A maker of painting equipment sells to integrators who fit out spray booths for car parts, furniture and machine housings. Their customers still spray by hand, in solvent vapour, and want steady film thickness without a painter in the booth. They need a floor-mounted, six-axis paint robot arm that carries a spray gun over large parts and into their recesses.

The air around the arm can be explosive at any time, and overspray settles on everything. The arm must wipe clean and leave nothing for paint mist to clog. Painters change the paint hose and two air hoses (14, 8 and 8 mm) themselves, without opening any electrical part. Booths run two shifts a day, so wearing parts must be reachable on site. The controller stands outside the booth and isn't part of this job.

This is a mid-priced product: buyers compare prices, but a stopped paint line costs them more than a modest saving.

| Need | Target or limit |
|---|---|
| Yearly volume | 200 |
| Payload, with gun and mount | 10 kg |
| Load moment on the last three axes, from the arm outward | 30.4, 19.6 and 9.8 N m |
| Reach of the wrist's centre | 2.4 m from the turning axis; 2.7 m above the floor |
| Turn about the base | at least 270° |
| Sideways gun speed, 1 m or more from the turning axis | at least 1.5 m/s |
| Speed of each wrist axis | at least 300°/s |
| Repeatability | ±1 mm |
| Mass, with gun | at most 700 kg |
| Switching on to painting | at most 10 minutes |
| Supply at the booth | 200 V three-phase, 5 kW; clean air at 0.4 MPa |
| Existing gun mounts | eight M6 on a 32 mm circle, 14 H7 pilot |
| Existing floor frames | four M16 anchors, 530 × 630 mm |
| Standards | IEC 60079 series, Zone 1; ISO 10218-1 |

---

**What the load and the reach demand**

The worst static case is the arm stretched level with 10 kg at the flange. My mass allowances are 80 kg for the lower arm with its elbow drive, 85 kg for the upper arm with its motors, and 15 kg for the wrist. The shoulder then holds 9.81 × (80 × 0.65 + 85 × 1.5 + 15 × 2.45 + 10 × 2.75) = 2,390 N m. The elbow holds 9.81 × (85 × 0.4 + 15 × 1.35 + 10 × 1.65) = 690 N m.

The 19.6 N m limit lets a 10 kg tool's centre lie 200 mm from the bend axis. The flange face takes 76.5 mm of that.

**Reach without a straight elbow**

Links that just reach 2.4 m would be straight there, and a straight elbow can't drive the gun further out. I set the shoulder 300 mm ahead of the turning axis and 600 mm up, with a lower arm of 1,100 mm. The forearm is 1,300 mm long and lies 280 mm above the elbow axis, so the elbow-to-wrist distance is √(1,300² + 280²) = 1,330 mm. Full reach is 300 + 1,100 + 1,330 = 2,730 mm. At 2.4 m the elbow is still 61° short of straight.

The elbow drive sits at the elbow. Its motor and reducer weigh 26 kg and cost the shoulder 26 × 9.81 × 1.1 = 281 N m. A parallel linkage would save part of that, but its pivots would stand in overspray and its leverage fades as the arm folds or straightens. I want 10° to 168° between the arms, so the linkage loses.

**Keeping ignition away from solvent**

Flameproof motors would need a heavy case each, and the moving leads would still lie in vapour. Instead, the base and the motor and cable spaces form connected rooms, purged and then held under pressure. Servo motors without flameproof cases, and their harness, can live inside.

I estimate the volume at 300 L. At 300 L/min, six minutes gives six air changes. The flow switch accepts 250 L/min, which still gives five. Encoders, battery board and purge switches stay live without air, so their circuits are intrinsically safe.

Paint mist would clog a gauze on the exhaust, so a smooth hose of 32 mm bore takes this air out of the booth. At 300 L/min, 10 m of it cost about 0.2 kPa, and its ends and bends 0.1 kPa. The rooms then stand at 2.3 kPa instead of 2 while they are purged, still far below the 5 kPa at which the air is cut off.

The pressure switches weigh the rooms' air against air from a tube. Blocked by paint, this could hide a lost overpressure, so it runs on beside the cables to clean air outside the booth. The low switch trips at 250 Pa over that air. As 50 Pa over the booth must remain, the booth itself may stand at most 250 − 50 = 200 Pa above the air outside.

**Three large joints**

Cycloidal reducers with built-in main bearings carry both torque and tilting load.

| Axis | Motor | Ratio | Rated / peak, N m |
|---|---|---|---|
| Turn | 2.9 kW | 147 | 1,960 / 4,900 |
| Shoulder | 4.4 kW | 141 | 3,136 / 7,840 |
| Elbow | 1.3 kW | 161 | 1,070 / 2,695 |

Shoulder and elbow hold their static loads within rating. Stretched out, with each mass taken at its centre, the arm has an inertia of about 550 kg m² about the turning axis, so peak torque gives about 9 rad/s², leaving out the rotor.

The lower arm's hub sits on twelve M16 screws at 88 mm radius. At 90 kN each and 0.15 friction they hold 14 kN m against the 7.84 kN m peak. Washers of 40 mm keep the pressure on the aluminium near 90 MPa.

**A wrist with no motors in it**

Motors at the wrist would need leads and purge air through joints that turn ±260° and ±270°. They would also load the elbow with 3 × 2.2 × 9.81 × 1.3 = 84 N m. I put three 400 W motors behind the elbow and drive the wrist through shafts.

An in-line wrist soon bends into its own forearm. This one sets the bend axis 165 mm to the side, past a forearm nose of 104 mm half-width. Concentric shafts and mitre gears feed 50:1 strain-wave reducers. Spur gears add 1.5:1 for roll and bend. Rated torques are 51, 33 and 21 N m against the required 30.4, 19.6 and 9.8.

The bend housing's eight M5 screws hold 8 × 7 kN × 0.15 × 27.5 mm = 231 N m by friction, against a 127 N m peak.

**Long shafts that must not whirl**

Each drive tube is 20 mm outside, 14 mm inside and about 1.13 m long. On end supports alone, 1.1 m apart, it would whirl near 2,400 rpm, yet 360°/s at roll and bend needs 60 × 75 = 4,500 rpm. A steady with three bearings leaves a front span of about 0.84 m. Hinged at both ends, that span would still whirl near 4,200 rpm, but each tube runs on through its bearing to the motor, which stiffens it there. I estimate 5,800 rpm, still to be tested.

The tubes plug on by hexagons, so the wrist comes off without disturbing the motors. The price is play. Two hexagons at 1.6° and a key seat at 0.9° add up to about 4°. Through 50:1 that is 0.08° at the twist axis, or 0.3 mm at a nozzle 0.2 m off it.

**Stops for a run-on**

Soft aluminium plugs stop the three large axes 2° beyond their ranges. They bear peak torque unharmed and crush in a full-speed run-on. At the shoulder, two 22 mm plugs yield near 76 kN, against (7,840 + 2,390) / 0.168 = 61 kN. Rubber buffers wouldn't need renewing, but they would throw the arm back.

**Castings for 200 arms a year**

Two hundred sets won't repay die-casting tools, and welded arms would need machined rings let in at every joint. Fourteen housings, links and covers are sand cast with cores, with about 1.3° of draft, 2° on the base's walls, and stock on the machined faces. The base is cast iron and the turret ductile iron, since weight low down and near the turning axis costs little torque. The arms, covers and wrist housings are A356 aluminium. Arms and wrist castings are treated to T6.

Base panels are laser-cut steel on foam tape. Shafts are turned, and drive tubes sawn, from 42CrMo4; spur gears are hobbed from 16MnCr5 and case-hardened. Lip seals at the aluminium spigots run on hardened sleeves, because a lip would wear aluminium. Motors, reducers, bearings and mitre gears are bought.

**Leads inside, paint hoses outside**

Twelve motor leads and an 8 mm air hose pass axis 1 through a 55 mm bore and fill about 28% of it. A free length of 1.05 m takes the ±150° twist and the stops' 2°, about 145° a metre. The harness then runs through the shoulder drum, lower arm and elbow cowl.

Paint and air hoses run outside between two brackets with bulkhead unions, so painters change them with every room closed.

**Building and servicing it**

The turret goes on to the base with its reducer. Shoulder drive and lower arm follow. The harness is then drawn up from the base, motor plugs first, before elbow drive and upper arm go on. The drive tubes slide in from behind, and the wrist, built on a bench, plugs on to them. Its motors follow, the leads are plugged in, and the covers close.

The shoulder's stop plugs can be seen and changed in place, and a port reaches those of axis 1. The elbow's need the upper arm taken off. Only a run-on spoils them, but the line then stands still, so this stays open: the upper arm's hub needs a port, or the buyer must say whether it will do without.

**Check against the brief**

- Volume of 200: the processes suit it. Price: not costed; this must be done before release.
- Payload and wrist moments: met on rated torque, at 51, 33 and 21 N m.
- Reach: met, 2.73 m out and 600 + 2,430 = 3,030 mm up.
- Turn: met, 300°.
- Sideways speed: met, 2.16 m/s at 1 m from 124°/s.
- Wrist speed: 360°/s by gearing; to be tested with the whirling speed.
- Repeatability: to be tested; shaft play uses part of it.
- Mass: specified at 563 kg with gun. The drawn parts suggest about 609 kg, to be weighed. Both are under 700 kg.
- Ready time: about 6 minutes by estimate; to be tested.
- Supply: 200 V and 0.4 MPa are met. The motors' ratings add up to 9.8 kW. Lifting the stretched arm at the shoulder's full 127°/s alone takes 2,390 × 2.22 = 5.3 kW, so 5 kW is missed there. The controller must cap the drives' total power, to be tested, or the buyer be asked for a larger supply.
- Gun mount: eight M6 on a 32 mm circle, met; the 14 mm pilot still needs its H7 tolerance on the drawing.
- Floor anchors: met, four 18 mm holes at 530 × 630 mm.
- Hose change and cleaning: hoses are outside, met; wiping round the covers' deep screw flutes is to be tested. The exhaust leaves the booth by a hose and has no gauze for paint mist to clog, met. The grease relief valve at the turret's front can still clog, and needs a shield or another place.
- Wearing parts on site: missed for the turret's lip seal, which needs the turret lifted off. To change it in place, the seal and the steel ring over it must both be split, and the 2 mm gap between ring and turret must grow enough to draw them out. Access to the other seals and the harness has to be worked out.
- IEC 60079 and ISO 10218-1: to be tested and assessed.

Some weak spots remain. The lower arm's neck is hollowed so that the upper arm can fold; I estimate ±32 MPa there in paint strokes and ±81 MPa when three axes start together, to be tested. Sand-cast A356-T6 endures only about ±60 MPa, and a cracked neck could drop the forearm, so its wall must grow inward until such starts stay well below that. The thickness has to be worked out, and costs weight and room for the leads. With the wrist folded back along the forearm, the controller ends bend near 195° instead of 270°. The reducers' bolt circles and the large motors' shafts are estimates, to be confirmed with suppliers before castings are machined.

The model that follows still has the neck as it was. It can't be released until this is changed.

design.py (build123d, millimetres) builds the pieces and their assembly, and ends with product, the parts list, where each made piece names the folder of its shop programs. Its other words: bodies: what moves as one, the first standing still; joins: how the copies of a body hold; joints: a tree, each at 0 in the pose drawn; couples: gears, screws, belts and cables; cables: drawn only; order: each copy with the way it comes from, and how far; show: about six seconds of the product at work; stands: false if it is held, hung or bolted down; mounted: what a wall, door or bench holds; yearly: how many are made in a year; spec: the ratings, loads, sizes and flows of such a product; drives: what moves each axis; tools: tool points with their payload. Part 1 of 5:

FILE: design.py
"""Six-axis, floor-mounted paint robot with purged motor rooms and an offset bend-bend-twist wrist."""
import math
from contextlib import contextmanager
from functools import cache, partial, wraps

from build123d import *


# ---- Axes
SHOULDER_AHEAD, SHOULDER_HIGH = 300, 600
LOWER_ARM, FOREARM_RISE, FOREARM = 1100, 280, 1300
WRIST_SIDE, WRIST_DROP, FLANGE_OUT = 165, 141.5, 76.5  # forearm to axis 5, axis 4 to axis 6, axis 5 to the flange
TURN, LEAN, DROOP = -2.3, 29.5, 38.7
S_RANGE, L_RANGE = 150, (-40, 90)
ZERO_MARK, S_ZERO, WRIST_MARK = (6, 14), 55, (4, 6)  # notches that line up across a seam, on axes 4 and 5 in the middle of the range: width and length; their angle on axis 1

# ---- Castings and fits
DRAFT = math.tan(math.radians(1.3))
STOCK, PRESS, PLAY = 2, 0.01, 0.04
EDGE_BREAK = 0.3  # on cut edges that a hand meets
PLUG_PLAY = 0.1  # across the hexagons and key seats that are plugged together
GEAR_GRIP = 0.02  # a pressed gear's bore is ground under size, as its seat also takes a bearing
SLEEVE_GRIP = 0.08  # of a seal's wear sleeve on its spigot
GEAR_PIN, RIM_PIN, COVER_PIN, SMALL_PIN = (10, 24), (8, 20), (6, 16), (5, 12)  # dowels and pins, half in each piece
PIN_GRIP = 0.02  # a diamond pin's shank is p6, so that it is tight in every H7 hole
DIAMOND_LONG = {d: long + 2 for d, long in (GEAR_PIN, RIM_PIN, COVER_PIN, SMALL_PIN)}  # it reaches the floors of its holes, and so can't creep along them
DIAMOND = (0.38, 0.62)  # half diagonals of a diamond pin's head, in diameters; they leave two lands 0.15 d wide
RUBBER, GASKET = 1.5, 1.2  # flat gaskets as cut, and as the screws squeeze them
FOAM = (9, 5, 3.5)  # foam tape: width, thickness, depth of its rebate
WASHERS = {4: (12, 1), 12: (30, 6), 16: (40, 6)}  # diameter, thickness: ISO 7093, and DIN 7349, which keep the aluminium under 100 MPa
CIRCLIPS, SHIM = {20: (19, 1.2, 2.6, 4), 35: (33, 1.5, 3.9, 5.6)}, 0.5  # DIN 471: groove, thickness, width, lug
PITCH = {3: 0.5, 4: 0.7, 5: 0.8, 6: 1, 8: 1.25, 10: 1.5, 12: 1.75, 16: 2}
CLEAR = {3: 3.4, 4: 4.5, 5: 5.5, 6: 6.6, 8: 9, 10: 11, 12: 13.5, 16: 17.5}
CAP_HEAD = {3: (5.5, 2.5), 4: (7, 3), 5: (8.5, 4), 6: (10, 5), 8: (13, 6), 10: (16, 8), 12: (18, 10), 16: (24, 14)}  # ISO 4762: head, key
PLUG_COLLARS = {8: 12, 10: 16, 16: 38}
BUTTON_HEAD = {3: (5.7, 2), 4: (7.6, 2.5), 5: (9.5, 3), 6: (10.5, 4)}  # ISO 7380: head, key


def polar(r, *angles):
    return [(r * math.cos(math.radians(a)), r * math.sin(math.radians(a))) for a in angles]


def circle_of(count, r, first=0):
    return polar(r, *(first + 360 * k / count for k in range(count)))


def mirrored(*spots):
    return [(side * x, y) for x, y in spots for side in ((1, -1) if x else (1,))]


def corners_of(x, y):
    return [(-x, -y), (x, -y), (x, y), (-x, y)]


# ---- Base
BASE_HALF, BASE_FRONT, BASE_REAR = 290, -292, 469
BASE_CORNERS = (BASE_HALF, -212), (BASE_HALF, 228), (166, 433)
BASE_FLOOR, BASE_TOP, BASE_EDGE, BASE_WALL, BASE_LEAN = 10, 307, 22, 10, 2
FOOT, FLOOR_HOLE = 35, 18  # for M16 anchors
FLOOR_BOLTS, FLOOR_DOWELS, FLOOR_SEAT = mirrored((265, -265), (265, 365)), mirrored((265, 265)), 36
FRONT_FOOT = [(212, -294, 12), (295, -294, 22), (295, -122, 6), (212, -122, 6)]
REAR_FOOT = [(295, 232, 6), (295, 385, 20), (215, 428, 10), (150, 428, 6), (150, 232, 6)]
PANEL, PANEL_GAP, PANEL_LAP, FRONT_LAP = 2, 2, 22, 28
BASE_PANEL = 3  # stiff enough to squeeze its foam between four screws
PROUD = BASE_PANEL - PANEL
SIDE_PANEL, SIDE_PANEL_AT = (340, 238), (46, 136)  # width and height; along and up the wall
CORNER_PANEL, CORNER_PANEL_AT, CORNER_NOTCH = (220, 222), (0, 144), (70, 14)
FRONT_PANEL, FRONT_PANEL_UP = (412, 216), 122
ENTRY_THICK, ENTRY_HOLE, ENTRIES = 5, 41, [(-50, -8), (45, -26)]
PIPE, PIPE_WALL, PIPE_THREAD, PIPES_LONG = 48, 3, 26, (155, 320)
ELBOW_THREAD, GLAND_LONG = 26, 36  # each elbow's thread reaches through its nut into a gland
# Holes as (x, y, d): the power cable; the encoders' cable, the purge switches' cable, the air hose and the switches' reference tube
GLANDS = {"Power": [(0, 0, 22)], "Signal": [(*spot, d) for spot, d in zip(circle_of(3, 8.5) + polar(12, 175), (12, 8, 12, 4))]}
EXHAUST_AT, EXHAUST_THREAD, EXHAUST_BORE, EXHAUST_LONG = (8, 48), 32, 25, 60  # the purge air leaves through the entry panel
EXHAUST_HOSE = (38, 44, 40)  # the hose that takes it out of the booth; diameter and length of the tail that holds it
WELL_D, WELL_FLOOR, WELL_THICK = 400, 215, 20
BOTTOM_HOLE, BOTTOM_PLATE, BOTTOM_SEAT, BOTTOM_SCREWS = 260, 304, BASE_FLOOR + 1, circle_of(8, 142, 22.5)
RING_D, RING_BORE, RING_THICK, RING_SCREWS = 520, 384, 5, circle_of(16, 250, 11.25)
TUBE_D, TUBE_BORE, TUBE_FLANGE, TUBE_SCREWS = 65, 59, (128, 8), circle_of(4, 57, 45)
TUBE_PILOT, O_RING, O_GROOVE = (72, 16), (67, 3), (67.2, 6, 10)  # the groove squeezes the O-ring by 20%
# The largest motor plug, 45 across its corners, passes the guides beside all other leads
GUIDE_BORE, GUIDE_RIM, GUIDE_FLANGE, GUIDE_LONG, GUIDE_SEAT = 55, 102, 7.5, 30, 402
GUIDE_SCREWS, LIMITER = circle_of(3, 45, -90), (6.5, 10, 1)  # a steel sleeve with a collar takes each screw's force off the acetal
TERMINALS_AT, BOARD_AT, SWITCH_AT, TIE_AT, EARTH_AT = (50, 335), (205, 60), (-205, 20), (70, 160), polar(85, 30)[0]
PURGE_PORTS, PURGE_SOCKETS = dict(feed=-30, reference=-12, supply=24), dict(cabinet=48, exhaust=70)
WELL_GREASE = mirrored((156, 54))  # inlet and drain of axis 1
SHELF, WELL_SEAT = BASE_FLOOR + BASE_WALL + 8, WELL_FLOOR - WELL_THICK + 1
# Junction box: width, depth, height; sockets as (x, z, diameter): M40 for turn and shoulder, M23 for the elbow, M17 for the wrist, M12 for encoders
TERMINAL_BOX, SOCKET_LONG = (200, 50, 134), 12
POWER_SOCKETS = [(50, 38, 44), (-10, 38, 44), (-62, 38, 28), *((x, 86, 22) for x in (58, 20, -18))]
ENCODER_SOCKETS = [(x, 120, 16) for x in range(56, -85, -28)]  # with the battery's, in the intrinsically safe room at the top
SMALL_SOCKETS = dict(battery=(84, 120, 12), earth=(-46, 86, 8))
TERMINAL_INLETS = {"Power": (80, 36), "Signal": (120, 24)}  # height and diameter
TERMINAL_SCREWS, BOARD_SCREWS, SWITCH_SCREWS = mirrored((80, 34)), corners_of(30, 45), [(0, -52), (0, 52)]
BOARD, CELLS_AT, CELL_SCREWS = (70, 100, 1.6), [(-4, 24), (18, 24)], [(6, -2.8), (-6, -49.2)]

# ---- Reducers, sized as the cycloidal units RV-200C, RV-320E and RV-110E
S_GEAR = dict(long=102, carrier=260, case=280, flange=347, flange_at=(55, 80), case_m=12, case_bolts=circle_of(12, 158, 15), case_pin=polar(158, 0),
              carrier_m=16, carrier_bolts=polar(100, *(a + d for a in (90, 210, 330) for d in (-22, 0, 22))), carrier_pin=polar(100, 150), bore=90,
              dog_pin=polar(158, -90), dog_hole=20.5)
L_GEAR = dict(long=120, carrier=245, case=284, flange=325, flange_at=(75, 100), case_m=12, case_bolts=circle_of(16, 152, 11.25), case_pin=polar(152, 0),
              carrier_m=16, carrier_bolts=circle_of(12, 88, 15), carrier_pin=polar(88, 0), bore=52)
U_GEAR = dict(long=92, carrier=170, case=182, flange=244, flange_at=(52, 72), case_m=10, case_bolts=circle_of(12, 113, 15), case_pin=polar(113, 90),
              carrier_m=12, carrier_bolts=circle_of(12, 62, 15), carrier_pin=polar(62, 0), bore=38, dog_pin=polar(108, -90), dog_hole=12)
# The reducers' bolt circles and the shafts of the three large motors are estimates of the catalogues'
S_MODULE, S_PINION, S_WHEEL, S_CYCLOID, L_RATIO, U_RATIO = 2.5, 18, 78, 33.86, 141, 161
S_MOTOR_Y, L_RECESS = S_MODULE * (S_PINION + S_WHEEL) / 2, L_GEAR["flange"] + 4
S_THROUGH = S_GEAR["case_bolts"][1:5:3]  # these two go through, for the fixture's screws

# ---- Stops, 2 degrees beyond the ranges. Plugs of soft aluminium bear the drive's peak torque unharmed; in a run-on at full speed they are upset, and are then renewed.
OVERRUN, CRUSH_LONG, CRUSH_PIN = 2, 36, (8, 8)
# Axis 1: a dowelled dog under the reducer's case meets a lug in the well. Its plug takes 1500 J in 18 mm, at 140 kN; a port in the well's floor reaches it
S_DOG, S_DOG_BOLTS, S_DOG_PIN = dict(long=112, wide=35, high=46, plate=19, nose=42), S_GEAR["case_bolts"][8:10], (20, 70)
S_DOG_SUNK = 22.5  # its dowel's depth in dog and turret; it passes the case between them with room
S_CRUSH, S_CRUSH_AT, S_LUG_TOP, WELL_PORT, WELL_PORT_AT = 25, (-163, 12), 248, (52, 10), (0, -165)
# Axis 2: a groove round the hub's underside passes a dog that is cast on the turret. The two plugs at each end take 1400 J in 12 mm, at 140 kN
L_GROOVE, L_DOG = dict(floor=156, x=(-56, 28)), dict(at=-20, half=7, tip=160, x=(-53, 11))
L_CRUSH, L_CRUSH_R, L_CRUSH_X = 22, 168, (-36, -6)
# Axis 3: a dog that is dowelled to the reducer's case runs in a groove inside the upper arm's hub; each flank has a plug like the shoulder's
U_DOG, U_DOG_BOLTS, U_DOG_PIN = dict(long=84, wide=30, high=42, plate=18, nose=36), U_GEAR["case_bolts"][8:10], (U_GEAR["dog_hole"], 40)
U_CRUSH_AT, U_GROOVE_R, U_UPSET = (-109, 12), 136, 3  # the arms fold by this angle more while a plug is upset

# ---- Servo motors with brake and absolute encoder: flange, body, lengths of winding, brake and encoder, pilot, shaft
S_MOTOR = dict(flange=180, plate=18, body=160, long=(126, 48, 34), pilot=114.3, circle=200, m=12, shaft=(35, 45), key=10)
L_MOTOR = dict(S_MOTOR, long=(150, 48, 34), turn=-36)
U_MOTOR = dict(flange=130, plate=12, body=122, long=(117, 40, 32), pilot=110, circle=145, m=8, shaft=(22, 40), key=6)
W_MOTOR = dict(flange=60, plate=6, body=58, long=(76, 38, 25), pilot=50, circle=70, m=5, shaft=(14, 30), key=5)

# ---- Turret
TURRET_R, TURRET_FOOT, TURRET_TOP, TURRET_WALL = 240, 309, 616, 10
SKIRT_D, SKIRT_END = 380, 280
S_SEAL = (SKIRT_D, 420, 20)
S_SEAT, S_DECK, S_DECK_THICK = WELL_FLOOR + S_GEAR["flange_at"][1], 410, 20
TOP_BEARING, TUBE_SEAL_AT, TUBE_SEAL, PINION_SEAL = 372, 384, (TUBE_D, 80, 8), (55, 72, 10)
DECK_RIM, DECK_TIE = S_DECK - 3, (-64, 5)  # the harness is tied to the turret where it leaves the cable tube
DRUM_R, SCOOP_R = 182, 190
CHEEK_IN, CHEEK_OUT, WEB_OUT, L_FACE, L_MOTOR_X = 122, 259, 236, 55, 200
CAP_SEAT, CAP_HALF, CAP_FRONT, CAP_HIGH = 538, 158, -30, 137
CAP_FLUTES = [*((spot, a) for a in (48, 90, 132) for spot in polar(227, a)), ((146, 30), 0), ((-146, 30), 180), ((75, -18), 270), ((-75, -18), 270)]
BACK_PANEL, BACK_PANEL_Z = (280, 196), 426
BACK_WINDOW, BACK_WINDOW_UP = (222, 90), 36
S_VENT_Z, S_VENT_RIB = 340, 30  # old grease leaves the gear room through a drilled rib, at under 20 kPa, and a cushion of air stays above it
# Grease enters axes 2 and 3 at the hub's rim, reaches the carrier's bore, and leaves behind the case: angle and x of each port
L_INLET, L_OUTLET, U_INLET, U_OUTLET = (-90, 44), (155, 160), (-120, 60), (180, -32)
EYES, EYE_SEAT = mirrored((180, -48)), 654
MARK_PAD, MARK_LUG = (150, 225, -300, -205, 792), (240, -228, -202, 775)
PAD_SCREWS, CHEEK_SCREW_AT = [(185, y) for y in (-284, -252, -220)], (148, 160)  # they blank the holes for a user's fittings

# ---- Fluted motor covers: radius, side, top, screw circle and angles, flute, lobe over the plugs
DOME = dict(r=182, side=176, high=208, wall=7, m=8, bolts=(166, [6 + 36 * k for k in range(8)]), flute=34,
            lobe=[(100, 49), (340, -95), (340, -303), (-20, -154)], lobe_r=265, lobe_high=(105, 165), lobe_bolts=(249, (-17, -36, -53)))
HOOD = dict(r=150, side=86, high=118, wall=6, m=6, bolts=(137, [-30 + 40 * k for k in range(7)]), flute=28,
            lobe=[(-78, -60), (-78, -300), (78, -300), (78, -60)], lobe_r=232, lobe_high=(82, 100), lobe_bolts=(219, (-103, -77)))
FLUTE_SEAT = 10
DOME_WEDGE = Plane((132.5, -209.5, 0), z_dir=(-1, 1, 20))  # a bead blunts the core's thin edge

# ---- Cable covers with a tail: radius, depth, edge, tail, screws and window along and across the tail, seal
DRUM = dict(r=182, high=92, edge=8, floor=18, tail=(292, 70, 22), bolts=[(s, t) for s in (212, 270) for t in (-56, 56)], window=(242, 56, 70), seal=(240, 270, 15),
            pins=[(241, -57), (241, 57)], spigot=235)
DRUM_X, DRUM_TAIL = -111, 36
COWL = dict(r=152, high=56, edge=28, floor=13, tail=(230, 76, 8), bolts=[(219, -64), (219, 64), (178, 64)], window=(185, 42, 76), seal=(170, 190, 10),
            pins=[(178, -62), (198, 62)], spigot=166)
COWL_X, WINDOW_GASKET = 128, 5

# ---- Lower arm
HUB_X, HUB_SPIGOT, HUB_BORE, HUB_WALL = (-108, 120), -127, 220, 30
SHANK_HALF, SHANK_DEEP, SHANK_WALL, SHANK_BLEND = 103, ((100, 135), (1000, 110)), 10, 6
HEAD_R, HEAD_X, U_FACE, U_MOTOR_X = 150, (-140, -14), 50, -56
CORE_PLATE, CORE_PLATES_Z = (74, 116), (337, 742)
PORT_Z, PORT_D, PORT_SEAT, PORT_SCREWS = 824, 96, 108, circle_of(6, 37, 30)
CLAMP_Z, CLAMP_SCREWS, CLAMP_WINDOW = 650, mirrored((43, 0)), (66, 16)
FOLDED, OPENED = 10, 168  # least and greatest angle between the arms
FOLD_GAP, NECK_BLEND = 4, 4  # round the folded upper arm, and the radius at the root of that hollow
NECK_WEB, HOOD_WINDOW = 900, (64, 104, 16, -18, -148)  # foot of the web under the head; the leads' window, which leaves a post behind the hollow

# ---- Upper arm
BOX_HALF, BOX_TOP, BOX_UNDER, BOX_REAR, BOX_EDGE, BOX_WALL = 126, 378, 158, 37, 26, 8
BOX_SLOPE = (-482, 378), (-150, 18)
ELBOW_HUB_X, ELBOW_SPIGOT, ELBOW_BORE, ELBOW_WALL = (-11, 125), 139, 156, 70
NOSE_Y, NOSE_BACK, FLARE = 165, 237, 30  # from the wrist point
NOSE_WALL, STUB_SEAL, END_FLOAT, CRADLE = 20, (17, 28, 5), 0.5, 24  # the cradle holds a tube's end ready for its stub
NOSE_R, NOSE_TOP, NOSE_UNDER = 104, 88, -99
NOSE_HOLES = [(15, -1085), (15, -1115)]  # for a user's hose clip
BEAM_UNDER, BEAM_HALF, RIB_HALF, RIB_TOP, BULGE = ((-200, 164), (-1100, 198)), 79, 88, 324, (306, 31)
RIB_GUSSET, RIB_PADS = [(-470, 312), (-400, 312), (-385, 352), (-415, 352)], (67, -462, -428, 322)
RIB_HOLE, RIDGES, RIDGE_D = (-448, 311), mirrored((44, 287)), 30
HATCH, HATCH_AT, HATCH_SCREWS = (156, 130), (-147, 266), [(u, v) for u in (-57, 0, 57) for v in (-57, 57)]
TAIL_LONG = 172
TAIL_FLUTES = [*(((s * 114, z), 90 - s * 90, 40) for s in (1, -1) for z in (217, 321)), *(((x, 169), 270, 30) for x in (-65, 65))]
SHAFT_RADIUS, SHAFT_ANGLE = 75, 35
SHAFTS = dict(zip("RBT", [*polar(SHAFT_RADIUS, -90 + SHAFT_ANGLE, -90 - SHAFT_ANGLE), (0, 0)]))
MOTOR_PLATE, MOTOR_PLATE_SCREWS, MOTOR_PLATE_PINS = 12, mirrored((84, -22), (45, 49)), mirrored((30, 49))
DRIVE_TUBE, TUBE_AT, SLEEVE_LONG, HEX_LONG, HEX_TIP, HEX_BLANK = (20, 14), 180, 36, 26, 6, 15.6  # the tubes plug on at both ends, by hexagons
# The steady lifts the tubes' whirling speed from 2400 to 5800 rpm; they run at up to 4500. Its rear face, thickness, rim, screws and dowels
STEADY_Y, STEADY_THICK, STEADY_RIM, STEADY_PAD = -271, 14, 24, (0, -52)
STEADY_SCREWS, STEADY_PINS = [(0, -68), (0, -36)], mirrored((14, -52))
GUARD, GUARD_SEAT = (40, 35), (40.3, 4)  # a fixed tube round each drive tube, from the steady to the motor, keeps the leads off it
AIR_PIPE, AIR_PIPE_AT, AIR_SOCKET = (8, 6), (54, -14), 12  # a rigid pipe takes purge air from the steady to the nose
SADDLE_AT, SADDLE = (-17, 30), (14, 4)  # for the harness tie behind the elbow
BRACKET, BRACKET_SCREWS = (76, 44, 4), mirrored((22, 26))  # width, foot, thickness
REAR_BRACKET = dict(high=54, holes=[(24, 34, 17), (-1, 34, 13), (-24, 34, 13)])
FRONT_BRACKET = dict(high=84, holes=[(16, 44, 17), (-18, 34, 13), (-14, 66, 13)])
BRACKETS_AT = [(-BOX_HALF + 1, -165, 324), (-96, -1018, 296)]
TIES_AT = [(-122, -535, 344), (-110, -740, 334), (-118, -906, 314)]

# ---- Wrist
RIM_Y, RIM_R, RIM_SCREWS = 100, 86, [*mirrored(*polar(93, 48, 3)), (0, -93)]
GEAR_FLOOR, SNOUT_END, RIM_PINS, KNEE_PIN = 123, 49, mirrored(*polar(93, 25)), polar(74, 22.5)
PEEP, PEEP_AT, PEEP_HOLE, PEEP_SCREWS = (48, 44), (136, -42), 20, corners_of(18, 16)
KNEE_R, KNEE_SEAM, KNEE_SUNK = (82, 68), 78, 4
KNEE_SCREWS, KNEE_BACK_SCREWS = polar(74, -90, -45, 0, 45, 90), polar(72, 135, 170, 205)
KNEE_PLUGS, KNEE_BOSS = [(-38, 45), (-23, 30)], 72
W_MODULE, W_PINION, W_WHEEL, W_RATIO = 1.5, 40, 60, 50
# Mitre gears: the seat runs from the shaft's end to the inner ring or shoulder behind the gear, whose front lies in a dish. The shim at its back sets the backlash;
# a second shim and a circlip hold it on a hollow shaft, a washer and an end screw on a solid one
MITRES = {"T": dict(teeth=20, bore=10, flat=4, land=12, hub=16, dish=14, front=12, seat=(12.5, 24)),
          "B": dict(teeth=32, bore=20, flat=9, land=23, hub=36, dish=29, front=27, seat=(24, 36)),
          "R": dict(teeth=44, bore=35, flat=16, land=39, hub=56, dish=47, front=41, seat=(36, SNOUT_END))}
# Strain-wave units of sizes 25, 20 and 17; lengths count from the apex of the mitre gears that feed them
R_WAVE = dict(body=(84, 50), flange=(110, 52, 64), out=(85, 96), shaft=(38, 100), fixed=circle_of(8, 50, 22.5), m=5, moving=circle_of(8, 27.5, 22.5), pins=[(35, 0)],
              seal=(112, 126, 7), spigot=109)
B_WAVE = dict(body=(68, 40), flange=(90, 46, 56), out=(68, 86), shaft=(25, 90), fixed=circle_of(8, 40.5, 22.5), m=4, moving=circle_of(8, 19, 22.5), pins=[(27, 0)],
              seal=(88, 100, 6), spigot=85)
T_WAVE = dict(body=(64, 25), flange=(94, 46, 52), out=(58, 54), shaft=(14, 48), fixed=circle_of(6, 41.5, 30), m=3, moving=circle_of(6, 25.7), pins=[], seal=(45, 58, 7))
# Bend housings: seam and radius where the drive comes in, waist, radius and face where it leaves, lid
BEND = dict(reach=WRIST_SIDE, seam=WRIST_SIDE - KNEE_SEAM - 1, r=KNEE_R[1], waist=59, barrel=56, face=71, lid=(108, 100), lid_at=(27, -11), before=R_WAVE, after=B_WAVE)
TWIST = dict(reach=WRIST_DROP, seam=WRIST_DROP - 72, r=57, waist=51, barrel=48, face=46, lid=(88, 86), lid_at=(36, -12), before=B_WAVE, after=T_WAVE)
LID_SLANT, LID_THICK, SEAL_LAND = 30, 5, 7.5
FLANGE_D, FLANGE_PILOT, FLANGE_HOLES, SURROUND_D = 45, 14, circle_of(8, 16), 70
T_ZERO = 22.5  # two dimples, in the flange and beside it, line up at the zero of axis 6
SPACER_LONG, SPACER_PLATE = 45, (110, 11)
POST, POST_Y, POST_SCREWS = (80, 50, 55), -22, mirrored((26, -30))
BAR, BAR_Y, GUN_SCREWS = (80, 160, 25), 33, mirrored((20, 101))
BEARINGS = {"6700": (10, 15, 4), "6704": (20, 27, 4), "6805": (25, 37, 7), "6807": (35, 47, 7), "6816": (80, 100, 10), "6901": (12, 24, 6), "6903": (17, 30, 7)}


# ======== Plain solids
def facing(way, x=0, y=0, z=0):
    """A plane through the point that looks along the way; on upright planes its y points up."""
    normal, along = {"+X": ((1, 0, 0), (0, 1, 0)), "-X": ((-1, 0, 0), (0, -1, 0)), "+Y": ((0, 1, 0), (-1, 0, 0)),
                     "-Y": ((0, -1, 0), (1, 0, 0)), "+Z": ((0, 0, 1), (1, 0, 0)), "-Z": ((0, 0, -1), (1, 0, 0))}[way]
    return Plane((x, y, z), along, normal)


def shifted(at, u=0, v=0, w=0, turn=0):
    return Plane(at.location * Pos(u, v, w) * Rot(0, 0, turn))


def flipped(at, w=0):
    return Plane(at.location * Pos(0, 0, w) * Rot(180, 0, 0))


def rod(d, z0, z1, at=Plane.XY):
    return Solid.make_cylinder(d / 2, z1 - z0, at.offset(z0))


def block(x0, x1, y0, y1, z0, z1, at=Plane.XY):
    return Solid.make_box(x1 - x0, y1 - y0, z1 - z0, shifted(at, x0, y0, z0))


def outline(corners, inset=0):
    """A closed outline through (x, y) or (x, y, radius), counter-clockwise, moved in by inset."""
    points = [Vector(*c[:2]) for c in corners]
    if sum(a.cross(b).Z for a, b in zip(points, points[1:] + points[:1])) < 0:
        return outline(corners[::-1], inset)
    ends = []
    for k, p in enumerate(points):
        a, b = (p - points[k - 1]).normalized(), (points[(k + 1) % len(points)] - p).normalized()
        left, bend = Vector(-a.Y - b.Y, a.X + b.X), math.atan2(a.cross(b).Z, a.dot(b))
        p = p + left * (inset / (1 + a.dot(b)))
        r = max(corners[k][2] - math.copysign(1, bend) * inset, 1.5) if len(corners[k]) > 2 else 0
        back = r * math.tan(abs(bend) / 2)
        ends.append((p - a * back, p + left.normalized() * math.copysign(r / math.cos(bend / 2) - r, bend), p + b * back, r))
    edges = []
    for (start, middle, end, r), following in zip(ends, ends[1:] + ends[:1]):
        edges += [Edge.make_three_point_arc(start, middle, end)] if r else []
        edges.append(Edge.make_line(end, following[0]))
    return Wire(edges)


def oblong(w, h, r=0, x=0, y=0):
    return [(x + u, y + v, r) if r else (x + u, y + v) for u, v in corners_of(w / 2, h / 2)]


def slab(corners, levels, at=Plane.XY):
    """The outline carried through levels of (height, inset)."""
    return Solid.make_loft([at.offset(z) * outline(corners, inset) for z, inset in levels], ruled=True)


def prism(corners, z0, z1, at=Plane.XY):
    return Solid.extrude(at.offset(z0) * Face(outline(corners)), at.z_dir * (z1 - z0))


def crowned(corners, half, at=Plane.XY, edge=0, inset=0):
    """A prism that is parted in its middle and has draft toward both ends, with chamfered edges."""
    side = [(half - inset - edge, inset + (half - edge) * DRAFT)] + ([(half - inset, inset + half * DRAFT + edge)] if edge else [])
    return slab(corners, [*((-z, i) for z, i in side[::-1]), (0, inset), *side], at)


def lathe(profile, at=Plane.XY):
    """The outline of (r, z) turned about the plane's normal."""
    return at * Solid.revolve(Plane.XZ * Face(outline(profile)), 360, Axis.Z)


def between(z0, z1, reach, at=Plane.XY):
    """All between two faces that have draft along the plane's x and come down to z0 and z1 at the reach."""
    rise = reach * DRAFT
    roof = [(-2 * reach, z0 + rise), (0, z0 - rise), (2 * reach, z0 + rise), (2 * reach, z1 - rise), (0, z1 + rise), (-2 * reach, z1 - rise)]
    return prism(roof, -900, 900, Plane(at.origin, at.x_dir, -at.y_dir))


def barrel(d, z0, z1, at=Plane.XY):
    """A cylinder that lies in the parting: its ends have draft."""
    return common(rod(d, z0 - 20, z1 + 20, at), between(z0, z1, d / 2, at))


def common(first, *others):
    with BuildPart() as solid:
        add(first)
        for other in others:
            add(other, mode=Mode.INTERSECT)
    return solid.part


def joined(solids, less=()):
    with BuildPart() as solid:
        for one in solids:
            add(one)
        for one in less:
            add(one, mode=Mode.SUBTRACT)
    return solid.part


def rolled(r, width, height, z0, z1, at):
    """A panel bent to the radius r round the plane's y, between z0 and z1 over its crown."""
    half = math.degrees(width / 2 / r)
    section = Pos(0, 0, -r) * Rot(0, -half, 0) * Face(Wire.make_polygon([(0, v, r + w) for v, w in ((-height / 2, z0), (height / 2, z0), (height / 2, z1), (-height / 2, z1))]))
    return at * Solid.revolve(section, 2 * half, Axis((0, 0, -r), (0, 1, 0)))


def sector(r0, r1, a0, a1, z0, z1, at=Plane.XY):
    section = Rot(0, 0, a0) * Face(Wire.make_polygon([(r0, 0, z0), (r1, 0, z0), (r1, 0, z1), (r0, 0, z1)]))
    return at * Solid.revolve(section, a1 - a0, Axis.Z)


def on_rim(at, r, angle, z):
    """A plane that looks outward from a cylinder about the plane's normal."""
    return Plane(at.location * Pos(0, 0, z) * Rot(0, 0, angle) * Rot(0, 90, 0) * Pos(0, 0, r))


def hexagon(across, z0, z1, at=Plane.XY):
    return prism(circle_of(6, across / math.sqrt(3)), z0, z1, at)


def round_the(r, at, spots):
    """Planes on a face that is bent to the radius r, at distances along its arc and up."""
    return [Plane(at.location * Pos(0, v, -r) * Rot(0, math.degrees(u / r), 0) * Pos(0, 0, r)) for u, v in spots]


# ======== Features. Each is noted under its piece, so that the programs and the thread lists follow the design.
FEATURES, OPEN = {}, []


def piece(make):
    @cache
    @wraps(make)
    def made(*sizes):
        OPEN.append([])
        part = make(*sizes)
        FEATURES[id(part)] = OPEN.pop()
        return part
    return made


def feature(kind, at, solids, mode=Mode.SUBTRACT, **sizes):
    OPEN[-1].append(dict(kind=kind, at=at, **sizes))
    add(solids, mode=mode)


def turned(profile):
    feature("turn", Plane.XY, lathe(profile), Mode.ADD, profile=profile)


def blank(corners, thick):
    feature("blank", Plane.XY, prism(corners, 0, thick), Mode.ADD, thick=thick)


def faced(at, w, h, over=9):
    feature("face", at, block(-w / 2, w / 2, -h / 2, h / 2, 0, over, at), w=w, h=h, over=over)


def pocketed(at, corners, depth, over=0):
    feature("pocket", at, prism(corners, -depth, over, at), corners=corners, depth=depth, over=over)


def bored(at, d, depth, spots=((0, 0),), over=0, lead=0.5):
    """A round seat with a flat floor and a lead-in."""
    r = d / 2
    mouth = [(r, -lead), (r + lead, 0)] if lead and not over else [(r, over)]
    feature("bore", at, [lathe([(0, -depth), (r, -depth), *mouth, (0, over)], shifted(at, *s)) for s in spots], d=d, depth=depth, spots=spots, over=over, lead=0 if over else lead)


def lead_in(at, d, lead):
    """The chamfer at the far mouth of a bore."""
    feature("lead", at, lathe([(0, -lead), (d / 2, -lead), (d / 2 + lead, 0), (0, 0)], at), d=d, lead=lead)


def spigot(at, d, outside, high, lead=1):
    """The shoulder round a spigot that stands on the plane."""
    profile = [(d / 2, 0), (outside / 2, 0), (outside / 2, high + 8), (d / 2 - lead, high + 8), (d / 2 - lead, high), (d / 2, high - lead)]
    feature("spigot", at, lathe(profile, at), d=d, outside=outside, high=high, lead=lead)


def point_of(d, angle=140):
    return d / 2 / math.tan(math.radians(angle / 2))


def drilled(at, spots, d, depth, over=0):
    tool = [(0, -depth - point_of(d)), (d / 2, -depth), (d / 2, over), (0, over)]
    feature("drill", at, [lathe(tool, shifted(at, *s)) for s in spots], spots=spots, d=d, depth=depth, over=over)


def fixture_heads(at, spots, d, depth):
    """Counterbores round holes, which sink the screws of the milling fixture under this face."""
    tool = [(0, -depth - point_of(d, 118)), (d / 2, -depth), (d / 2, STOCK), (0, STOCK)]
    feature("sunk", at, [lathe(tool, shifted(at, *s)) for s in spots], spots=spots, d=d, depth=depth, over=STOCK)


def dowelled(at, spots, pin, depth=0, point=140):
    """Reamed H7 for half of the dowel's length."""
    d, depth = pin[0], depth or pin[1] / 2 + 0.5
    core, deep = d - 0.2, depth + 0.5
    tool = [(0, -deep - point_of(core, point)), (core / 2, -deep), (core / 2, -depth), (d / 2, -depth), (d / 2, 0), (0, 0)]
    feature("ream", at, [lathe(tool, shifted(at, *s)) for s in spots], spots=spots, d=core, ream=d, depth=depth, deep=deep, over=0)


def slotted(at, angle, r0, r1, w, depth, over=0):
    """A round-ended slot along a radius."""
    at = shifted(shifted(at, turn=angle), (r0 + r1) / 2)
    feature("slot", at, prism(key_outline(r1 - r0 + w, w), -depth, over, at), w=w, long=r1 - r0, depth=depth, over=over)


def zero_mark(at, angle, r, mark=ZERO_MARK):
    """A notch in the rim of a face."""
    slotted(at, angle, r, r + mark[0], *mark, over=1)


def grease_inlet(port, m, long, seat, angle, r):
    """From a plug in the hub's rim to the carrier's seat at the radius r, and along that seat to the carrier's bore."""
    tapped(port, [(0, 0)], m, 10, over=1)
    drilled(port, [(0, 0)], tap_drill(m), long)
    slotted(seat, angle, 12, r, 10, 3)
    drilled(seat.offset(-3), polar(r, angle), 8, 12)


def grease_outlet(port, m, long, seat, angle, gear):
    """A groove in the case's pilot bore leads from the room behind the reducer to a plug outside."""
    bored(seat, 34, gear["long"] - gear["flange_at"][1] + 4, polar(gear["case"] / 2 - 13, angle), lead=0)
    tapped(port, [(0, 0)], m, 10, over=1)
    drilled(port, [(0, 0)], 5, long)


def spotfaced(at, spots, d, over):
    feature("spotface", at, [rod(d, 0, over, shifted(at, *s)) for s in spots], spots=spots, d=d, over=over)


def tap_drill(m):
    return round((m - PITCH[m]) * 20 + 0.01) / 20


def tapped(at, spots, m, depth, over=0):
    core, deep = tap_drill(m), depth + 2 * PITCH[m]
    tool = [(0, -deep - point_of(core)), (core / 2, -deep), (core / 2, -depth), (m / 2, -depth), (m / 2, over), (0, over)]
    feature("tap", at, [lathe(tool, shifted(at, *s)) for s in spots], spots=spots, m=m, d=core, depth=depth, deep=deep, over=over)


def flat(axis, z0, z1):
    """The flat of a mitre gear's D seat."""
    d, at = MITRES[axis]["bore"], facing("+X", MITRES[axis]["flat"], 0, (z0 + z1) / 2)
    feature("flat", at, block(-d / 2, d / 2, (z0 - z1) / 2, (z1 - z0) / 2, 0, 2, at), w=d, h=z1 - z0)


def grooved(d, z0, z1):
    feature("groove", Plane.XY, rod(d + 8, z0, z1) - rod(d, z0, z1), d=d, z0=z0, z1=z1)


def clip_groove(shaft, z, way):
    """To DIN 471, for a circlip that stands on the face at z and looks this way along the shaft."""
    d, thick = CIRCLIPS[shaft][:2]
    return d, *sorted((z + way * thick, z - way * 0.1))


def hexagon_end(at, across, long):
    """Six flats on the end of a shaft."""
    feature("hexagon", at, rod(2 * across, -long, 1, at) - hexagon(across, -long, 1, at), across=across, long=long)


def key_outline(w, long):
    return oblong(w, long, min(w, long) / 2 - 0.01)


def keyseat(d, z, w, long):
    at = facing("+X", d / 2, 0, z)
    feature("keyseat", at, prism(key_outline(w, long), -w / 2, 1, at), w=w, long=long)


def keyway(w, to, z0, z1):
    feature("keyway", Plane.XY, block(0, to, -w / 2, w / 2, z0, z1), w=w, to=to, z0=z0, z1=z1)


def flank(m, teeth, heights):
    """Half the angle of an involute tooth of 20 degrees at each height over the pitch circle."""
    r, involute = m * teeth / 2, lambda a: math.tan(a) - a
    pressure = math.radians(20)
    return [(h, (math.pi / 2 - 0.08) * m / 2 / r + involute(pressure) - involute(math.acos(min(r * math.cos(pressure) / (r + h), 1)))) for h in heights]


def spur_outline(m, teeth):
    r, edges = m * teeth / 2, []
    side = flank(m, teeth, [m * h for h in (-1.25, -0.7, -0.2, 0.4, 1)])
    spot = lambda h, a: Vector((r + h) * math.cos(a), (r + h) * math.sin(a))
    for k in range(teeth):
        a, b = 2 * math.pi * k / teeth, 2 * math.pi * (k + 1) / teeth
        up, down = [spot(h, a - t) for h, t in side], [spot(h, a + t) for h, t in side[::-1]]
        edges += [Edge.make_spline(up), Edge.make_line(up[-1], down[0]), Edge.make_spline(down), Edge.make_line(down[-1], spot(side[0][0], b - side[0][1]))]
    return Face(Wire(edges))


def hobbed(m, teeth, z0, z1):
    gaps = joined([rod(m * (teeth + 4), z0, z1)], [Solid.extrude(Pos(0, 0, z0 - 1) * spur_outline(m, teeth), (0, 0, z1 - z0 + 2))])
    feature("hob", Plane.XY, gaps, m=m, teeth=teeth, z0=z0, z1=z1)


def motor_screws(motor):
    return circle_of(4, motor["circle"] / 2, 45 + motor.get("turn", 0))


def moved_by(spots, x, y):
    return [(u + x, v + y) for u, v in spots]


def from_below(spots):
    """The same holes as seen from under a level wall."""
    return [(x, -y) for x, y in spots]


def other_way(spots):
    """The same holes as seen from the far side of an upright wall."""
    return [(-u, v) for u, v in spots]


# ======== Base
def base_form(levels):
    (a, b), (c, d), (e, f) = BASE_CORNERS
    plan = Wire([Edge.make_three_point_arc((-a, b), (0, BASE_FRONT), (a, b)), Edge.make_line((a, b), (c, d)), Edge.make_line((c, d), (e, f)),
                 Edge.make_three_point_arc((e, f), (0, BASE_REAR), (-e, f)), Edge.make_line((-e, f), (-c, d)), Edge.make_line((-c, d), (-a, b))])
    lean = math.tan(math.radians(BASE_LEAN))
    insets = [(z, inset + (z - BASE_FLOOR) * lean) for z, inset in levels]
    return Solid.make_loft([Pos(0, 0, z) * (plan.offset_2d(-inset, Kind.INTERSECTION) if inset else plan) for z, inset in insets], ruled=True)


def base_wall(p, q, along, up):
    """The leaning wall between two corners of the plan."""
    p, q = Vector(*p, BASE_FLOOR), Vector(*q, BASE_FLOOR)
    return Plane(Plane((p + q) / 2, q - p, (q - p).cross(Vector(0, 0, 1))).location * Rot(-BASE_LEAN, 0, 0) * Pos(along, up))


LEFT_OF = [(-x, y) for x, y in BASE_CORNERS]
SIDE_WALLS = [base_wall(*BASE_CORNERS[:2], *SIDE_PANEL_AT), base_wall(LEFT_OF[1], LEFT_OF[0], -SIDE_PANEL_AT[0], SIDE_PANEL_AT[1])]
CORNER_WALLS = [base_wall(*BASE_CORNERS[1:], *CORNER_PANEL_AT), base_wall(LEFT_OF[2], LEFT_OF[1], *CORNER_PANEL_AT)]
FRONT_WALL = base_wall((-1, BASE_FRONT), (1, BASE_FRONT), 0, FRONT_PANEL_UP)
FRONT_SAG = BASE_CORNERS[0][1] - BASE_FRONT
FRONT_R = round((BASE_HALF ** 2 + FRONT_SAG ** 2) / 2 / FRONT_SAG - 4)
FRONT_PLUG, FRONT_FACE = shifted(FRONT_WALL, 0, 138), FRONT_WALL.offset(PROUD)
BACK_WALL = facing("+Y", 0, TURRET_R, BACK_PANEL_Z)


def panel_screws(size):
    return corners_of(size[0] / 2 - 11, size[1] / 2 - 11)


CORNER_SCREWS = [(u, v + (CORNER_NOTCH[1] if v < 0 else 0)) for u, v in panel_screws(CORNER_PANEL)]
BACK_SCREWS = corners_of(BACK_PANEL[0] / 2 - 13, 70)
FRONT_SCREWS = round_the(FRONT_R + PROUD, FRONT_FACE, panel_screws(FRONT_PANEL))


def panel_window(size, grow, z0, z1, at=Plane.XY):
    return prism(oblong(size[0] + 2 * (grow - PANEL_LAP), size[1] + 2 * (grow - PANEL_LAP - 8), 24 + grow, 0, -4), z0, z1, at)


def front_window(grow, z0, z1, at=FRONT_WALL):
    return rolled(FRONT_R, *(side + 2 * (grow - FRONT_LAP) for side in FRONT_PANEL), z0, z1, at)


@cache
def base_skin():
    with BuildPart() as skin:
        add(base_form([(BASE_FLOOR, 0), (BASE_TOP - BASE_EDGE, 0), (BASE_TOP, BASE_EDGE)]))
        for foot in (FRONT_FOOT, REAR_FOOT):
            for side in (1, -1):
                add(slab([(side * x, y, r) for x, y, r in foot], [(-STOCK, 0.4), (BASE_FLOOR, 0), (FOOT, 0.8)]))
    return skin.part


def turn_lug():
    """Each flank lies square to the crush plug where this meets it."""
    flank = [tuple((Rot(0, 0, S_RANGE + OVERRUN) * Pos(S_DOG["nose"] / 2 + CRUSH_LONG, -r)).position)[:2] for r in (130, WELL_D / 2)]
    return prism(flank + other_way(flank[::-1]), WELL_FLOOR, S_LUG_TOP) - rod(S_GEAR["case"] + 8, 0, BASE_TOP)


@cache
def base_hollows():
    inside = BASE_FLOOR + BASE_WALL
    with BuildPart() as room:
        add(base_form([(inside, BASE_WALL), (BASE_TOP - BASE_EDGE - 6, BASE_WALL), (BASE_TOP - BASE_WALL, BASE_EDGE + 6)]))
        add(lathe([(0, WELL_FLOOR - WELL_THICK), (WELL_D / 2 + 12, WELL_FLOOR - WELL_THICK, 20), (WELL_D / 2 + 12, 258), (RING_D / 2 + 2, 284), (RING_D / 2 + 2, 320), (0, 320)]), mode=Mode.SUBTRACT)
        for x, y in mirrored(*BASE_CORNERS[:2]):  # ribs from the well to the corners
            add(block(150, 400, -6, 6, 0, BASE_TOP, shifted(Plane.XY, turn=math.degrees(math.atan2(y, x)))), mode=Mode.SUBTRACT)
        for at, spots in ((TERMINALS_AT, TERMINAL_SCREWS), (BOARD_AT, BOARD_SCREWS), (SWITCH_AT, SWITCH_SCREWS), (TIE_AT, [(0, 0)])):
            add([rod(18, 0, SHELF, shifted(Plane.XY, *s)) for s in moved_by(spots, *at)], mode=Mode.SUBTRACT)
        add(rod(TUBE_FLANGE[0] + 2, WELL_SEAT - STOCK - 1, WELL_FLOOR), mode=Mode.SUBTRACT)
        add(rod(BOTTOM_HOLE, -1, 60))
        add(lathe([(0, 150), (TUBE_PILOT[0] / 2 - 3, 150), (TUBE_PILOT[0] / 2 - 3, WELL_FLOOR + STOCK), (S_GEAR["carrier"] / 2 - 3, WELL_FLOOR + STOCK), (S_GEAR["carrier"] / 2 - 3, WELL_FLOOR + 5),
                   (WELL_D / 2, WELL_FLOOR + 5, 10), (WELL_D / 2, BASE_TOP + 1), (0, BASE_TOP + 1)]))
        add(turn_lug(), mode=Mode.SUBTRACT)
        for size, walls in ((SIDE_PANEL, SIDE_WALLS), (CORNER_PANEL, CORNER_WALLS)):
            for at in walls:
                add(panel_window(size, FOAM[0] + 5, -BASE_WALL - 3, 0, at), mode=Mode.SUBTRACT)
                add(prism(oblong(size[0] + 2 * PANEL_GAP, size[1] + 2 * PANEL_GAP, 5), -PANEL, 0.5, at))
                add([panel_window(size, FOAM[0] + 1, -PANEL - FOAM[2], 0, at), panel_window(size, 0, -30, 0, at)])
        add(front_window(FOAM[0] + 5, -BASE_WALL - 3, 0), mode=Mode.SUBTRACT)
        add(rolled(FRONT_R, FRONT_PANEL[0] + 4 * PANEL_GAP, FRONT_PANEL[1] + 2 * PANEL_GAP, -PANEL, 2, FRONT_WALL))
        add([front_window(FOAM[0] + 1, -PANEL - FOAM[2], 0), front_window(0, -25, 0)])
    return [room.part]

@piece
def make_base():
    top, under = facing("+Z", z=BASE_TOP), facing("-Z")
    with BuildPart() as base:
        add(base_skin())
        add(base_hollows(), mode=Mode.SUBTRACT)
        faced(shifted(under, 0, -70), 620, 780, STOCK + 1)
        drilled(under, from_below(FLOOR_BOLTS), FLOOR_HOLE, FOOT + 1)
        drilled(under, from_below(FLOOR_DOWELS), FLOOR_HOLE, 14)
        well, bottom = facing("-Z", z=WELL_SEAT), facing("-Z", z=BOTTOM_SEAT)
        spotfaced(well, from_below([*S_GEAR["carrier_bolts"], EARTH_AT]), 28, 2)
        tapped(well, from_below([EARTH_AT]), 8, 12)
        bored(bottom, BOTTOM_PLATE + 4, 0, over=2)
        tapped(bottom, BOTTOM_SCREWS, 6, BASE_WALL + 2)
        spotfaced(facing("+Z", z=FOOT - 1), FLOOR_BOLTS, FLOOR_SEAT, 2)
        bored(top, RING_D + 2, RING_THICK, over=1)
        slotted(top, S_ZERO, RING_D / 2 + 9, RING_D / 2 + 3 + ZERO_MARK[1], ZERO_MARK[0], 2, over=1)
        seat = top.offset(-RING_THICK)
        bored(seat, S_SEAL[1], S_SEAL[2], lead=1)
        tapped(seat, RING_SCREWS, 6, 10)
        floor = facing("+Z", z=WELL_FLOOR)
        bored(floor.offset(5), S_GEAR["carrier"], 5)
        tapped(floor.offset(5), WELL_GREASE, 10, WELL_THICK + 8, over=1)
        drilled(floor, S_GEAR["carrier_bolts"], CLEAR[16], WELL_THICK + 1)
        dowelled(floor, S_GEAR["carrier_pin"], GEAR_PIN)
        bored(floor.offset(5), WELL_PORT[0], WELL_THICK + 6, [WELL_PORT_AT])
        bored(floor, TUBE_PILOT[0], WELL_THICK + STOCK + 1)  # in line with the carrier's pilot
        bored(well, TUBE_FLANGE[0] + 4, 0, over=STOCK + 2)
        lead_in(well, TUBE_PILOT[0], 1)
        tapped(well, TUBE_SCREWS, 5, 12)
        drilled(facing("-Z", z=BASE_FLOOR), from_below(moved_by(BOARD_SCREWS, *BOARD_AT)), CLEAR[3], SHELF - BASE_FLOOR + 1)
        for spots, m in ((moved_by(TERMINAL_SCREWS, *TERMINALS_AT) + moved_by(SWITCH_SCREWS, *SWITCH_AT), 5), ([TIE_AT], 6)):
            tapped(facing("-Z", z=BASE_FLOOR), from_below(spots), m, SHELF - BASE_FLOOR + 3)
        for walls, spots in ((SIDE_WALLS, panel_screws(SIDE_PANEL)), (CORNER_WALLS, CORNER_SCREWS)):
            for at in walls:
                tapped(at.offset(-PANEL), spots, 6, BASE_WALL + 1)
        for at in FRONT_SCREWS:
            tapped(at.offset(-BASE_PANEL), [(0, 0)], 6, BASE_WALL + 1)
        tapped(FRONT_PLUG, [(0, 0)], 10, BASE_WALL + 4, over=1)
    return base.part


def plate(corners, thick, spots=(), m=6, holes=(), window=None):
    """A flat piece with screw holes, and other round holes as (x, y, d)."""
    with BuildPart() as flat_piece:
        blank(corners, thick)
        if window:
            add(prism(window, 0, thick), mode=Mode.SUBTRACT)
        add([rod(d, 0, thick, shifted(Plane.XY, x, y)) for x, y, d in [*((*s, CLEAR[m]) for s in spots), *holes]] or rod(1, -3, -2), mode=Mode.SUBTRACT)
    return flat_piece.part


def washer(d, bore, thick, spots, m):
    with BuildPart() as disc:
        with BuildSketch():
            Circle(d / 2)
            if bore:
                Circle(bore / 2, mode=Mode.SUBTRACT)
            with Locations(*spots):
                Circle(CLEAR[m] / 2, mode=Mode.SUBTRACT)
        extrude(amount=thick)
    return disc.part


def curved_panel(r, size, spots, thick):
    with BuildPart() as panel:
        add(rolled(r, *size, -thick, 0, Plane.XY))
        add([rod(CLEAR[6], -5, 2, at) for at in round_the(r, Plane.XY, spots)], mode=Mode.SUBTRACT)
    return panel.part


def corner_outline(side):
    (w, h), (u, v) = CORNER_PANEL, CORNER_NOTCH
    return [(side * x, y, 3) for x, y in [(-w / 2, v - h / 2), (u - w / 2, v - h / 2), (u - w / 2, -h / 2), (w / 2, -h / 2), (w / 2, h / 2), (-w / 2, h / 2)]]


@piece
def make_side_panel():
    return plate(oblong(*SIDE_PANEL, 3), BASE_PANEL, panel_screws(SIDE_PANEL), holes=[(0, 0, 10.5)])


@piece
def make_corner_panel():
    return plate(corner_outline(1), BASE_PANEL, CORNER_SCREWS)


@piece
def make_entry_panel():
    return plate(corner_outline(-1), ENTRY_THICK, CORNER_SCREWS, holes=[*((*s, ENTRY_HOLE) for s in ENTRIES), (*EXHAUST_AT, EXHAUST_THREAD + 1)])


@piece
def make_front_panel():
    """The edges of its outer face are broken on the brush before it is rolled."""
    with BuildPart() as panel:
        add(curved_panel(FRONT_R + PROUD, FRONT_PANEL, panel_screws(FRONT_PANEL), BASE_PANEL))
        chamfer(panel.faces().sort_by(SortBy.AREA)[-1].outer_wire().edges(), EDGE_BREAK)
    return panel.part


@piece
def make_bottom_plate():
    return washer(BOTTOM_PLATE, 0, 3, BOTTOM_SCREWS, 6)


@piece
def make_bottom_gasket():
    return washer(BOTTOM_PLATE, BOTTOM_HOLE + 4, RUBBER, BOTTOM_SCREWS, 6)


@piece
def make_seal_ring():
    return washer(RING_D, RING_BORE, RING_THICK, RING_SCREWS, 6)


def conduit(long):
    """Threaded M48 x 1.5 at its foot."""
    r, inner = PIPE / 2, PIPE / 2 - PIPE_WALL
    with BuildPart() as pipe:
        turned([(inner, 0), (r - 1.2, 0), (r, 1.2), (r, long - 0.5), (r - 0.5, long), (inner + 0.5, long), (inner, long - 0.5)])
    return pipe.part


@piece
def make_short_conduit():
    return conduit(PIPES_LONG[0])


@piece
def make_long_conduit():
    return conduit(PIPES_LONG[1])


@piece
def make_cable_tube():
    """Stands still in the bore of axis 1 and keeps the harness out of the grease."""
    top, r, inner, (d, t), (pilot, long) = GUIDE_SEAT - 2 - WELL_SEAT, TUBE_D / 2, TUBE_BORE / 2, TUBE_FLANGE, TUBE_PILOT
    with BuildPart() as tube:
        turned([(inner + 1, -t), (d / 2 - 0.5, -t), (d / 2, 0.5 - t), (d / 2, 0), ((pilot - PLAY) / 2, 0), ((pilot - PLAY) / 2, long), (r, long + 3),
                (r, top - 2), (r - 1, top), (inner + 1, top), (inner, top - 1), (inner, 1 - t)])
        grooved(*O_GROOVE)
        drilled(facing("-Z", z=-t), TUBE_SCREWS, CLEAR[5], t + 1)
        tapped(facing("-Z", z=-t), GUIDE_SCREWS, 4, t + 2)
    return tube.part


@piece
def make_cable_guide():
    """A bell mouth for each end of the cable tube; the upper one turns with the turret and its leads."""
    inner, r, rim = GUIDE_BORE / 2, TUBE_BORE / 2 - 0.3, GUIDE_RIM / 2
    with BuildPart() as guide:
        turned([(inner + 0.6, -GUIDE_LONG), (r, -GUIDE_LONG), (r, 0), (rim, 0), (rim, GUIDE_FLANGE), (inner, GUIDE_FLANGE, 7), (inner, 4 - GUIDE_LONG)])
        drilled(facing("+Z", z=GUIDE_FLANGE), GUIDE_SCREWS, LIMITER[0], GUIDE_FLANGE + 1)
    return guide.part


DOG_FLANKS, ELBOW_DOG_FLANKS = ([facing(way, side * dog["nose"] / 2, *at) for way, side in (("+X", 1), ("-X", -1))] for dog, at in ((S_DOG, S_CRUSH_AT), (U_DOG, U_CRUSH_AT)))


def stop_dog(sizes, gear, bolts, pin, sunk, flanks):
    (long, wide, high, thick, nose), m = sizes.values(), gear["case_m"]
    middle, head = (gear["case"] + wide) / 2 + 1.5, m + 0.5
    seat = facing("-Z", z=high - thick + head)
    with BuildPart() as dog:
        with Locations((0, -middle)):
            Box(long, wide, high, align=(Align.CENTER, Align.CENTER, Align.MIN))
        for side in (1, -1):
            pocketed(facing("-Z"), oblong(50, 60, 11, side * (nose / 2 + 25), middle), high - thick)
        spotfaced(seat, from_below(bolts), CAP_HEAD[m][0] + 1, head)
        drilled(seat, from_below(bolts), CLEAR[m], thick - head + 1)
        dowelled(facing("+Z", z=high), gear["dog_pin"], pin, sunk + 0.5)
        for at in flanks:
            dowelled(at, [(0, 0)], CRUSH_PIN, CRUSH_PIN[1] + 1)
    return dog.part


@piece
def make_turn_dog():
    """Hangs under the case of axis 1, on a dowel that reaches through it into the turret."""
    return stop_dog(S_DOG, S_GEAR, S_DOG_BOLTS, S_DOG_PIN, S_DOG_SUNK, DOG_FLANKS)


@piece
def make_elbow_dog():
    """Stands on the case of axis 3, under two of its bolts; its dowel is pressed into the case's flange."""
    return stop_dog(U_DOG, U_GEAR, U_DOG_BOLTS, U_DOG_PIN, U_DOG_PIN[1] / 2, ELBOW_DOG_FLANKS)


def crush_plug(d):
    r, pin, deep = d / 2, CRUSH_PIN[0] / 2 + 2 * PRESS, CRUSH_PIN[1]
    with BuildPart() as plug:
        turned([(0, -deep), (pin - 0.5, -deep), (pin, 0.5 - deep), (pin, 0), (r, 0), (r, CRUSH_LONG - 1), (r - 1, CRUSH_LONG), (0, CRUSH_LONG)])
    return plug.part


@piece
def make_turn_crush_plug():
    return crush_plug(S_CRUSH)


@piece
def make_shoulder_crush_plug():
    return crush_plug(L_CRUSH)


@piece
def make_battery_board():
    """Two lithium cells keep the encoders' turn counts."""
    return plate(oblong(*BOARD[:2], 3), BOARD[2], holes=[*((*s, 3.2) for s in BOARD_SCREWS), *((*s, 2.6) for at in CELLS_AT for s in moved_by(CELL_SCREWS, *at))])


# ======== Fluted motor covers
def flute(spot, angle, width, high, grow=0):
    """The channel down to a screw: open outward and upward."""
    r = width / 2
    channel = [(-min(r, 13), -r, r - 4), (90, -r - 9), (90, r + 9), (-min(r, 13), r, r - 4)]
    return slab(channel, [(-20 if grow else FLUTE_SEAT + 1, -grow), (high + 10, -grow - high * DRAFT)], shifted(Plane.XY, *spot, turn=angle))


def cover_flutes(cover):
    return [(polar(r, a)[0], a, width) for (r, angles), width in ((cover["bolts"], cover["flute"]), (cover["lobe_bolts"], 24)) for a in angles]


def cover_screws(cover):
    return [spot for spot, _, _ in cover_flutes(cover)]


def lobe_of(cover, z0, z1, inset):
    """The lobe's outline with draft, for the pad that carries it."""
    r = cover["lobe_r"] - inset
    return common(lathe([(0, z0), (r + (z1 - z0) * DRAFT, z0), (r, z1), (0, z1)]), slab(cover["lobe"], [(z0, inset - (z1 - z0) * DRAFT), (z1, inset)]))


def cover_form(cover, w):
    r, side, high, z0 = cover["r"] - w, cover["side"] - 0.4 * w, cover["high"] - w, -STOCK - bool(w)
    (wall_high, roof), lobe_r, neck = cover["lobe_high"], cover["lobe_r"] - w, r - side * DRAFT
    with BuildPart() as form:
        with BuildSketch(Plane.XZ):
            with BuildLine():
                Polyline((neck - 13, side + 10), (neck, side), (r, z0), (0, z0), (0, high), (50, high))
                TangentArc((50, high), (neck - 13, side + 10), tangent=(1, -0.03))
            make_face()
        revolve(axis=Axis.Z)
        bulge = lathe([(0, z0), (lobe_r, z0), (lobe_r - wall_high * DRAFT, wall_high - w / 2), (r - 8, roof - w), (0, roof - w)])
        add(common(bulge, slab(cover["lobe"], [(z0, w), (high, w + high * DRAFT)])))
        for spot, angle, width in cover_flutes(cover):
            add(flute(spot, angle, width, cover["high"], w), mode=Mode.SUBTRACT)
    return form.part


def finished_cover(skin, hollows, screws, m, w, h, centre=(0, 0)):
    with BuildPart() as cover:
        add(skin)
        add(hollows, mode=Mode.SUBTRACT)
        spotfaced(facing("+Z", z=FLUTE_SEAT), screws, CAP_HEAD[m][0] + 6, 2)
        faced(facing("-Z", *centre), w, h, STOCK + 1)
        fixture_heads(facing("-Z"), from_below(screws), 14, 4.2)
        drilled(facing("-Z"), from_below(screws), CLEAR[m], FLUTE_SEAT + 1)
    return cover.part


def gasket_of(cover):
    with BuildPart() as gasket:
        extrude(cover.faces().filter_by(Plane.XY).sort_by(Axis.Z)[0], RUBBER, dir=(0, 0, -1))
    return gasket.part


dome_skin, dome_hollows = cache(lambda: cover_form(DOME, 0)), cache(lambda: [cover_form(DOME, DOME["wall"]) - rod(6, -5, 140, DOME_WEDGE)])
hood_skin, hood_hollows = cache(lambda: cover_form(HOOD, 0)), cache(lambda: [cover_form(HOOD, HOOD["wall"])])


@piece
def make_shoulder_dome():
    return finished_cover(dome_skin(), dome_hollows(), cover_screws(DOME), DOME["m"], 470, 430, (40, -22))


@piece
def make_elbow_hood():
    return finished_cover(hood_skin(), hood_hollows(), cover_screws(HOOD), HOOD["m"], 320, 400, (0, -40))


def cap_plan(levels):
    plan = slab(oblong(2 * CAP_HALF, 400, 22, 0, CAP_FRONT + 200), levels)
    return common(plan, lathe([(0, levels[0][0]), *((TURRET_R - inset, z) for z, inset in levels), (0, levels[-1][0])]))


def cap_form(w):
    top = CAP_HIGH - w
    form = cap_plan([(-STOCK - bool(w), w), (top - 16, w + top * DRAFT), (top, w + top * DRAFT + 16)])
    return joined([form], [flute(spot, angle, 22, CAP_HIGH, w) for spot, angle in CAP_FLUTES])


cap_skin, cap_hollows = cache(lambda: cap_form(0)), cache(lambda: [cap_form(6)])
CAP_SCREWS = [spot for spot, _ in CAP_FLUTES]


@piece
def make_turret_cap():
    return finished_cover(cap_skin(), cap_hollows(), CAP_SCREWS, 6, 330, 290, (0, 105))


def box_section():
    a, e = BOX_HALF, BOX_EDGE
    half = [(a - e, BOX_UNDER), (a, BOX_UNDER + e), (a, BOX_TOP - e), (a - e, BOX_TOP)]
    return [(x, z, 8) for x, z in half + [(-x, z) for x, z in half[::-1]]]


def tail_form(w):
    top = TAIL_LONG - w
    form = slab(box_section(), [(-STOCK - bool(w), w), (top - 20, w + top * DRAFT), (top, w + top * DRAFT + 17)])
    trough = slab([(-68, BOX_TOP - 5), (68, BOX_TOP - 5), (98, BOX_TOP + 25), (-98, BOX_TOP + 25)], [(-20 if w else FLUTE_SEAT, -w), (TAIL_LONG + 9, -w - TAIL_LONG * DRAFT)])
    return joined([form], [trough, *(flute(spot, angle, width, TAIL_LONG, w) for spot, angle, width in TAIL_FLUTES)])


tail_skin, tail_hollows = cache(lambda: tail_form(0)), cache(lambda: [tail_form(5)])
TAIL_SCREWS = [spot for spot, _, _ in TAIL_FLUTES]


@piece
def make_rear_cover():
    return finished_cover(tail_skin(), tail_hollows(), TAIL_SCREWS, 6, 270, 240, (0, (BOX_TOP + BOX_UNDER) / 2))


@piece
def make_dome_gasket():
    return gasket_of(make_shoulder_dome())


@piece
def make_hood_gasket():
    return gasket_of(make_elbow_hood())


@piece
def make_cap_gasket():
    return gasket_of(make_turret_cap())


@piece
def make_rear_gasket():
    return gasket_of(make_rear_cover())


# ======== Cable covers: a drum over the joint, and a tail along x that is screwed to the link before it
def keyhole(cover, levels):
    long, half, r = cover["tail"]
    drum = lathe([(0, levels[0][0]), *((cover["r"] - inset, z) for z, inset in levels), (0, levels[-1][0])])
    return joined([drum, slab(oblong(long, 2 * half, r, long / 2), levels)])
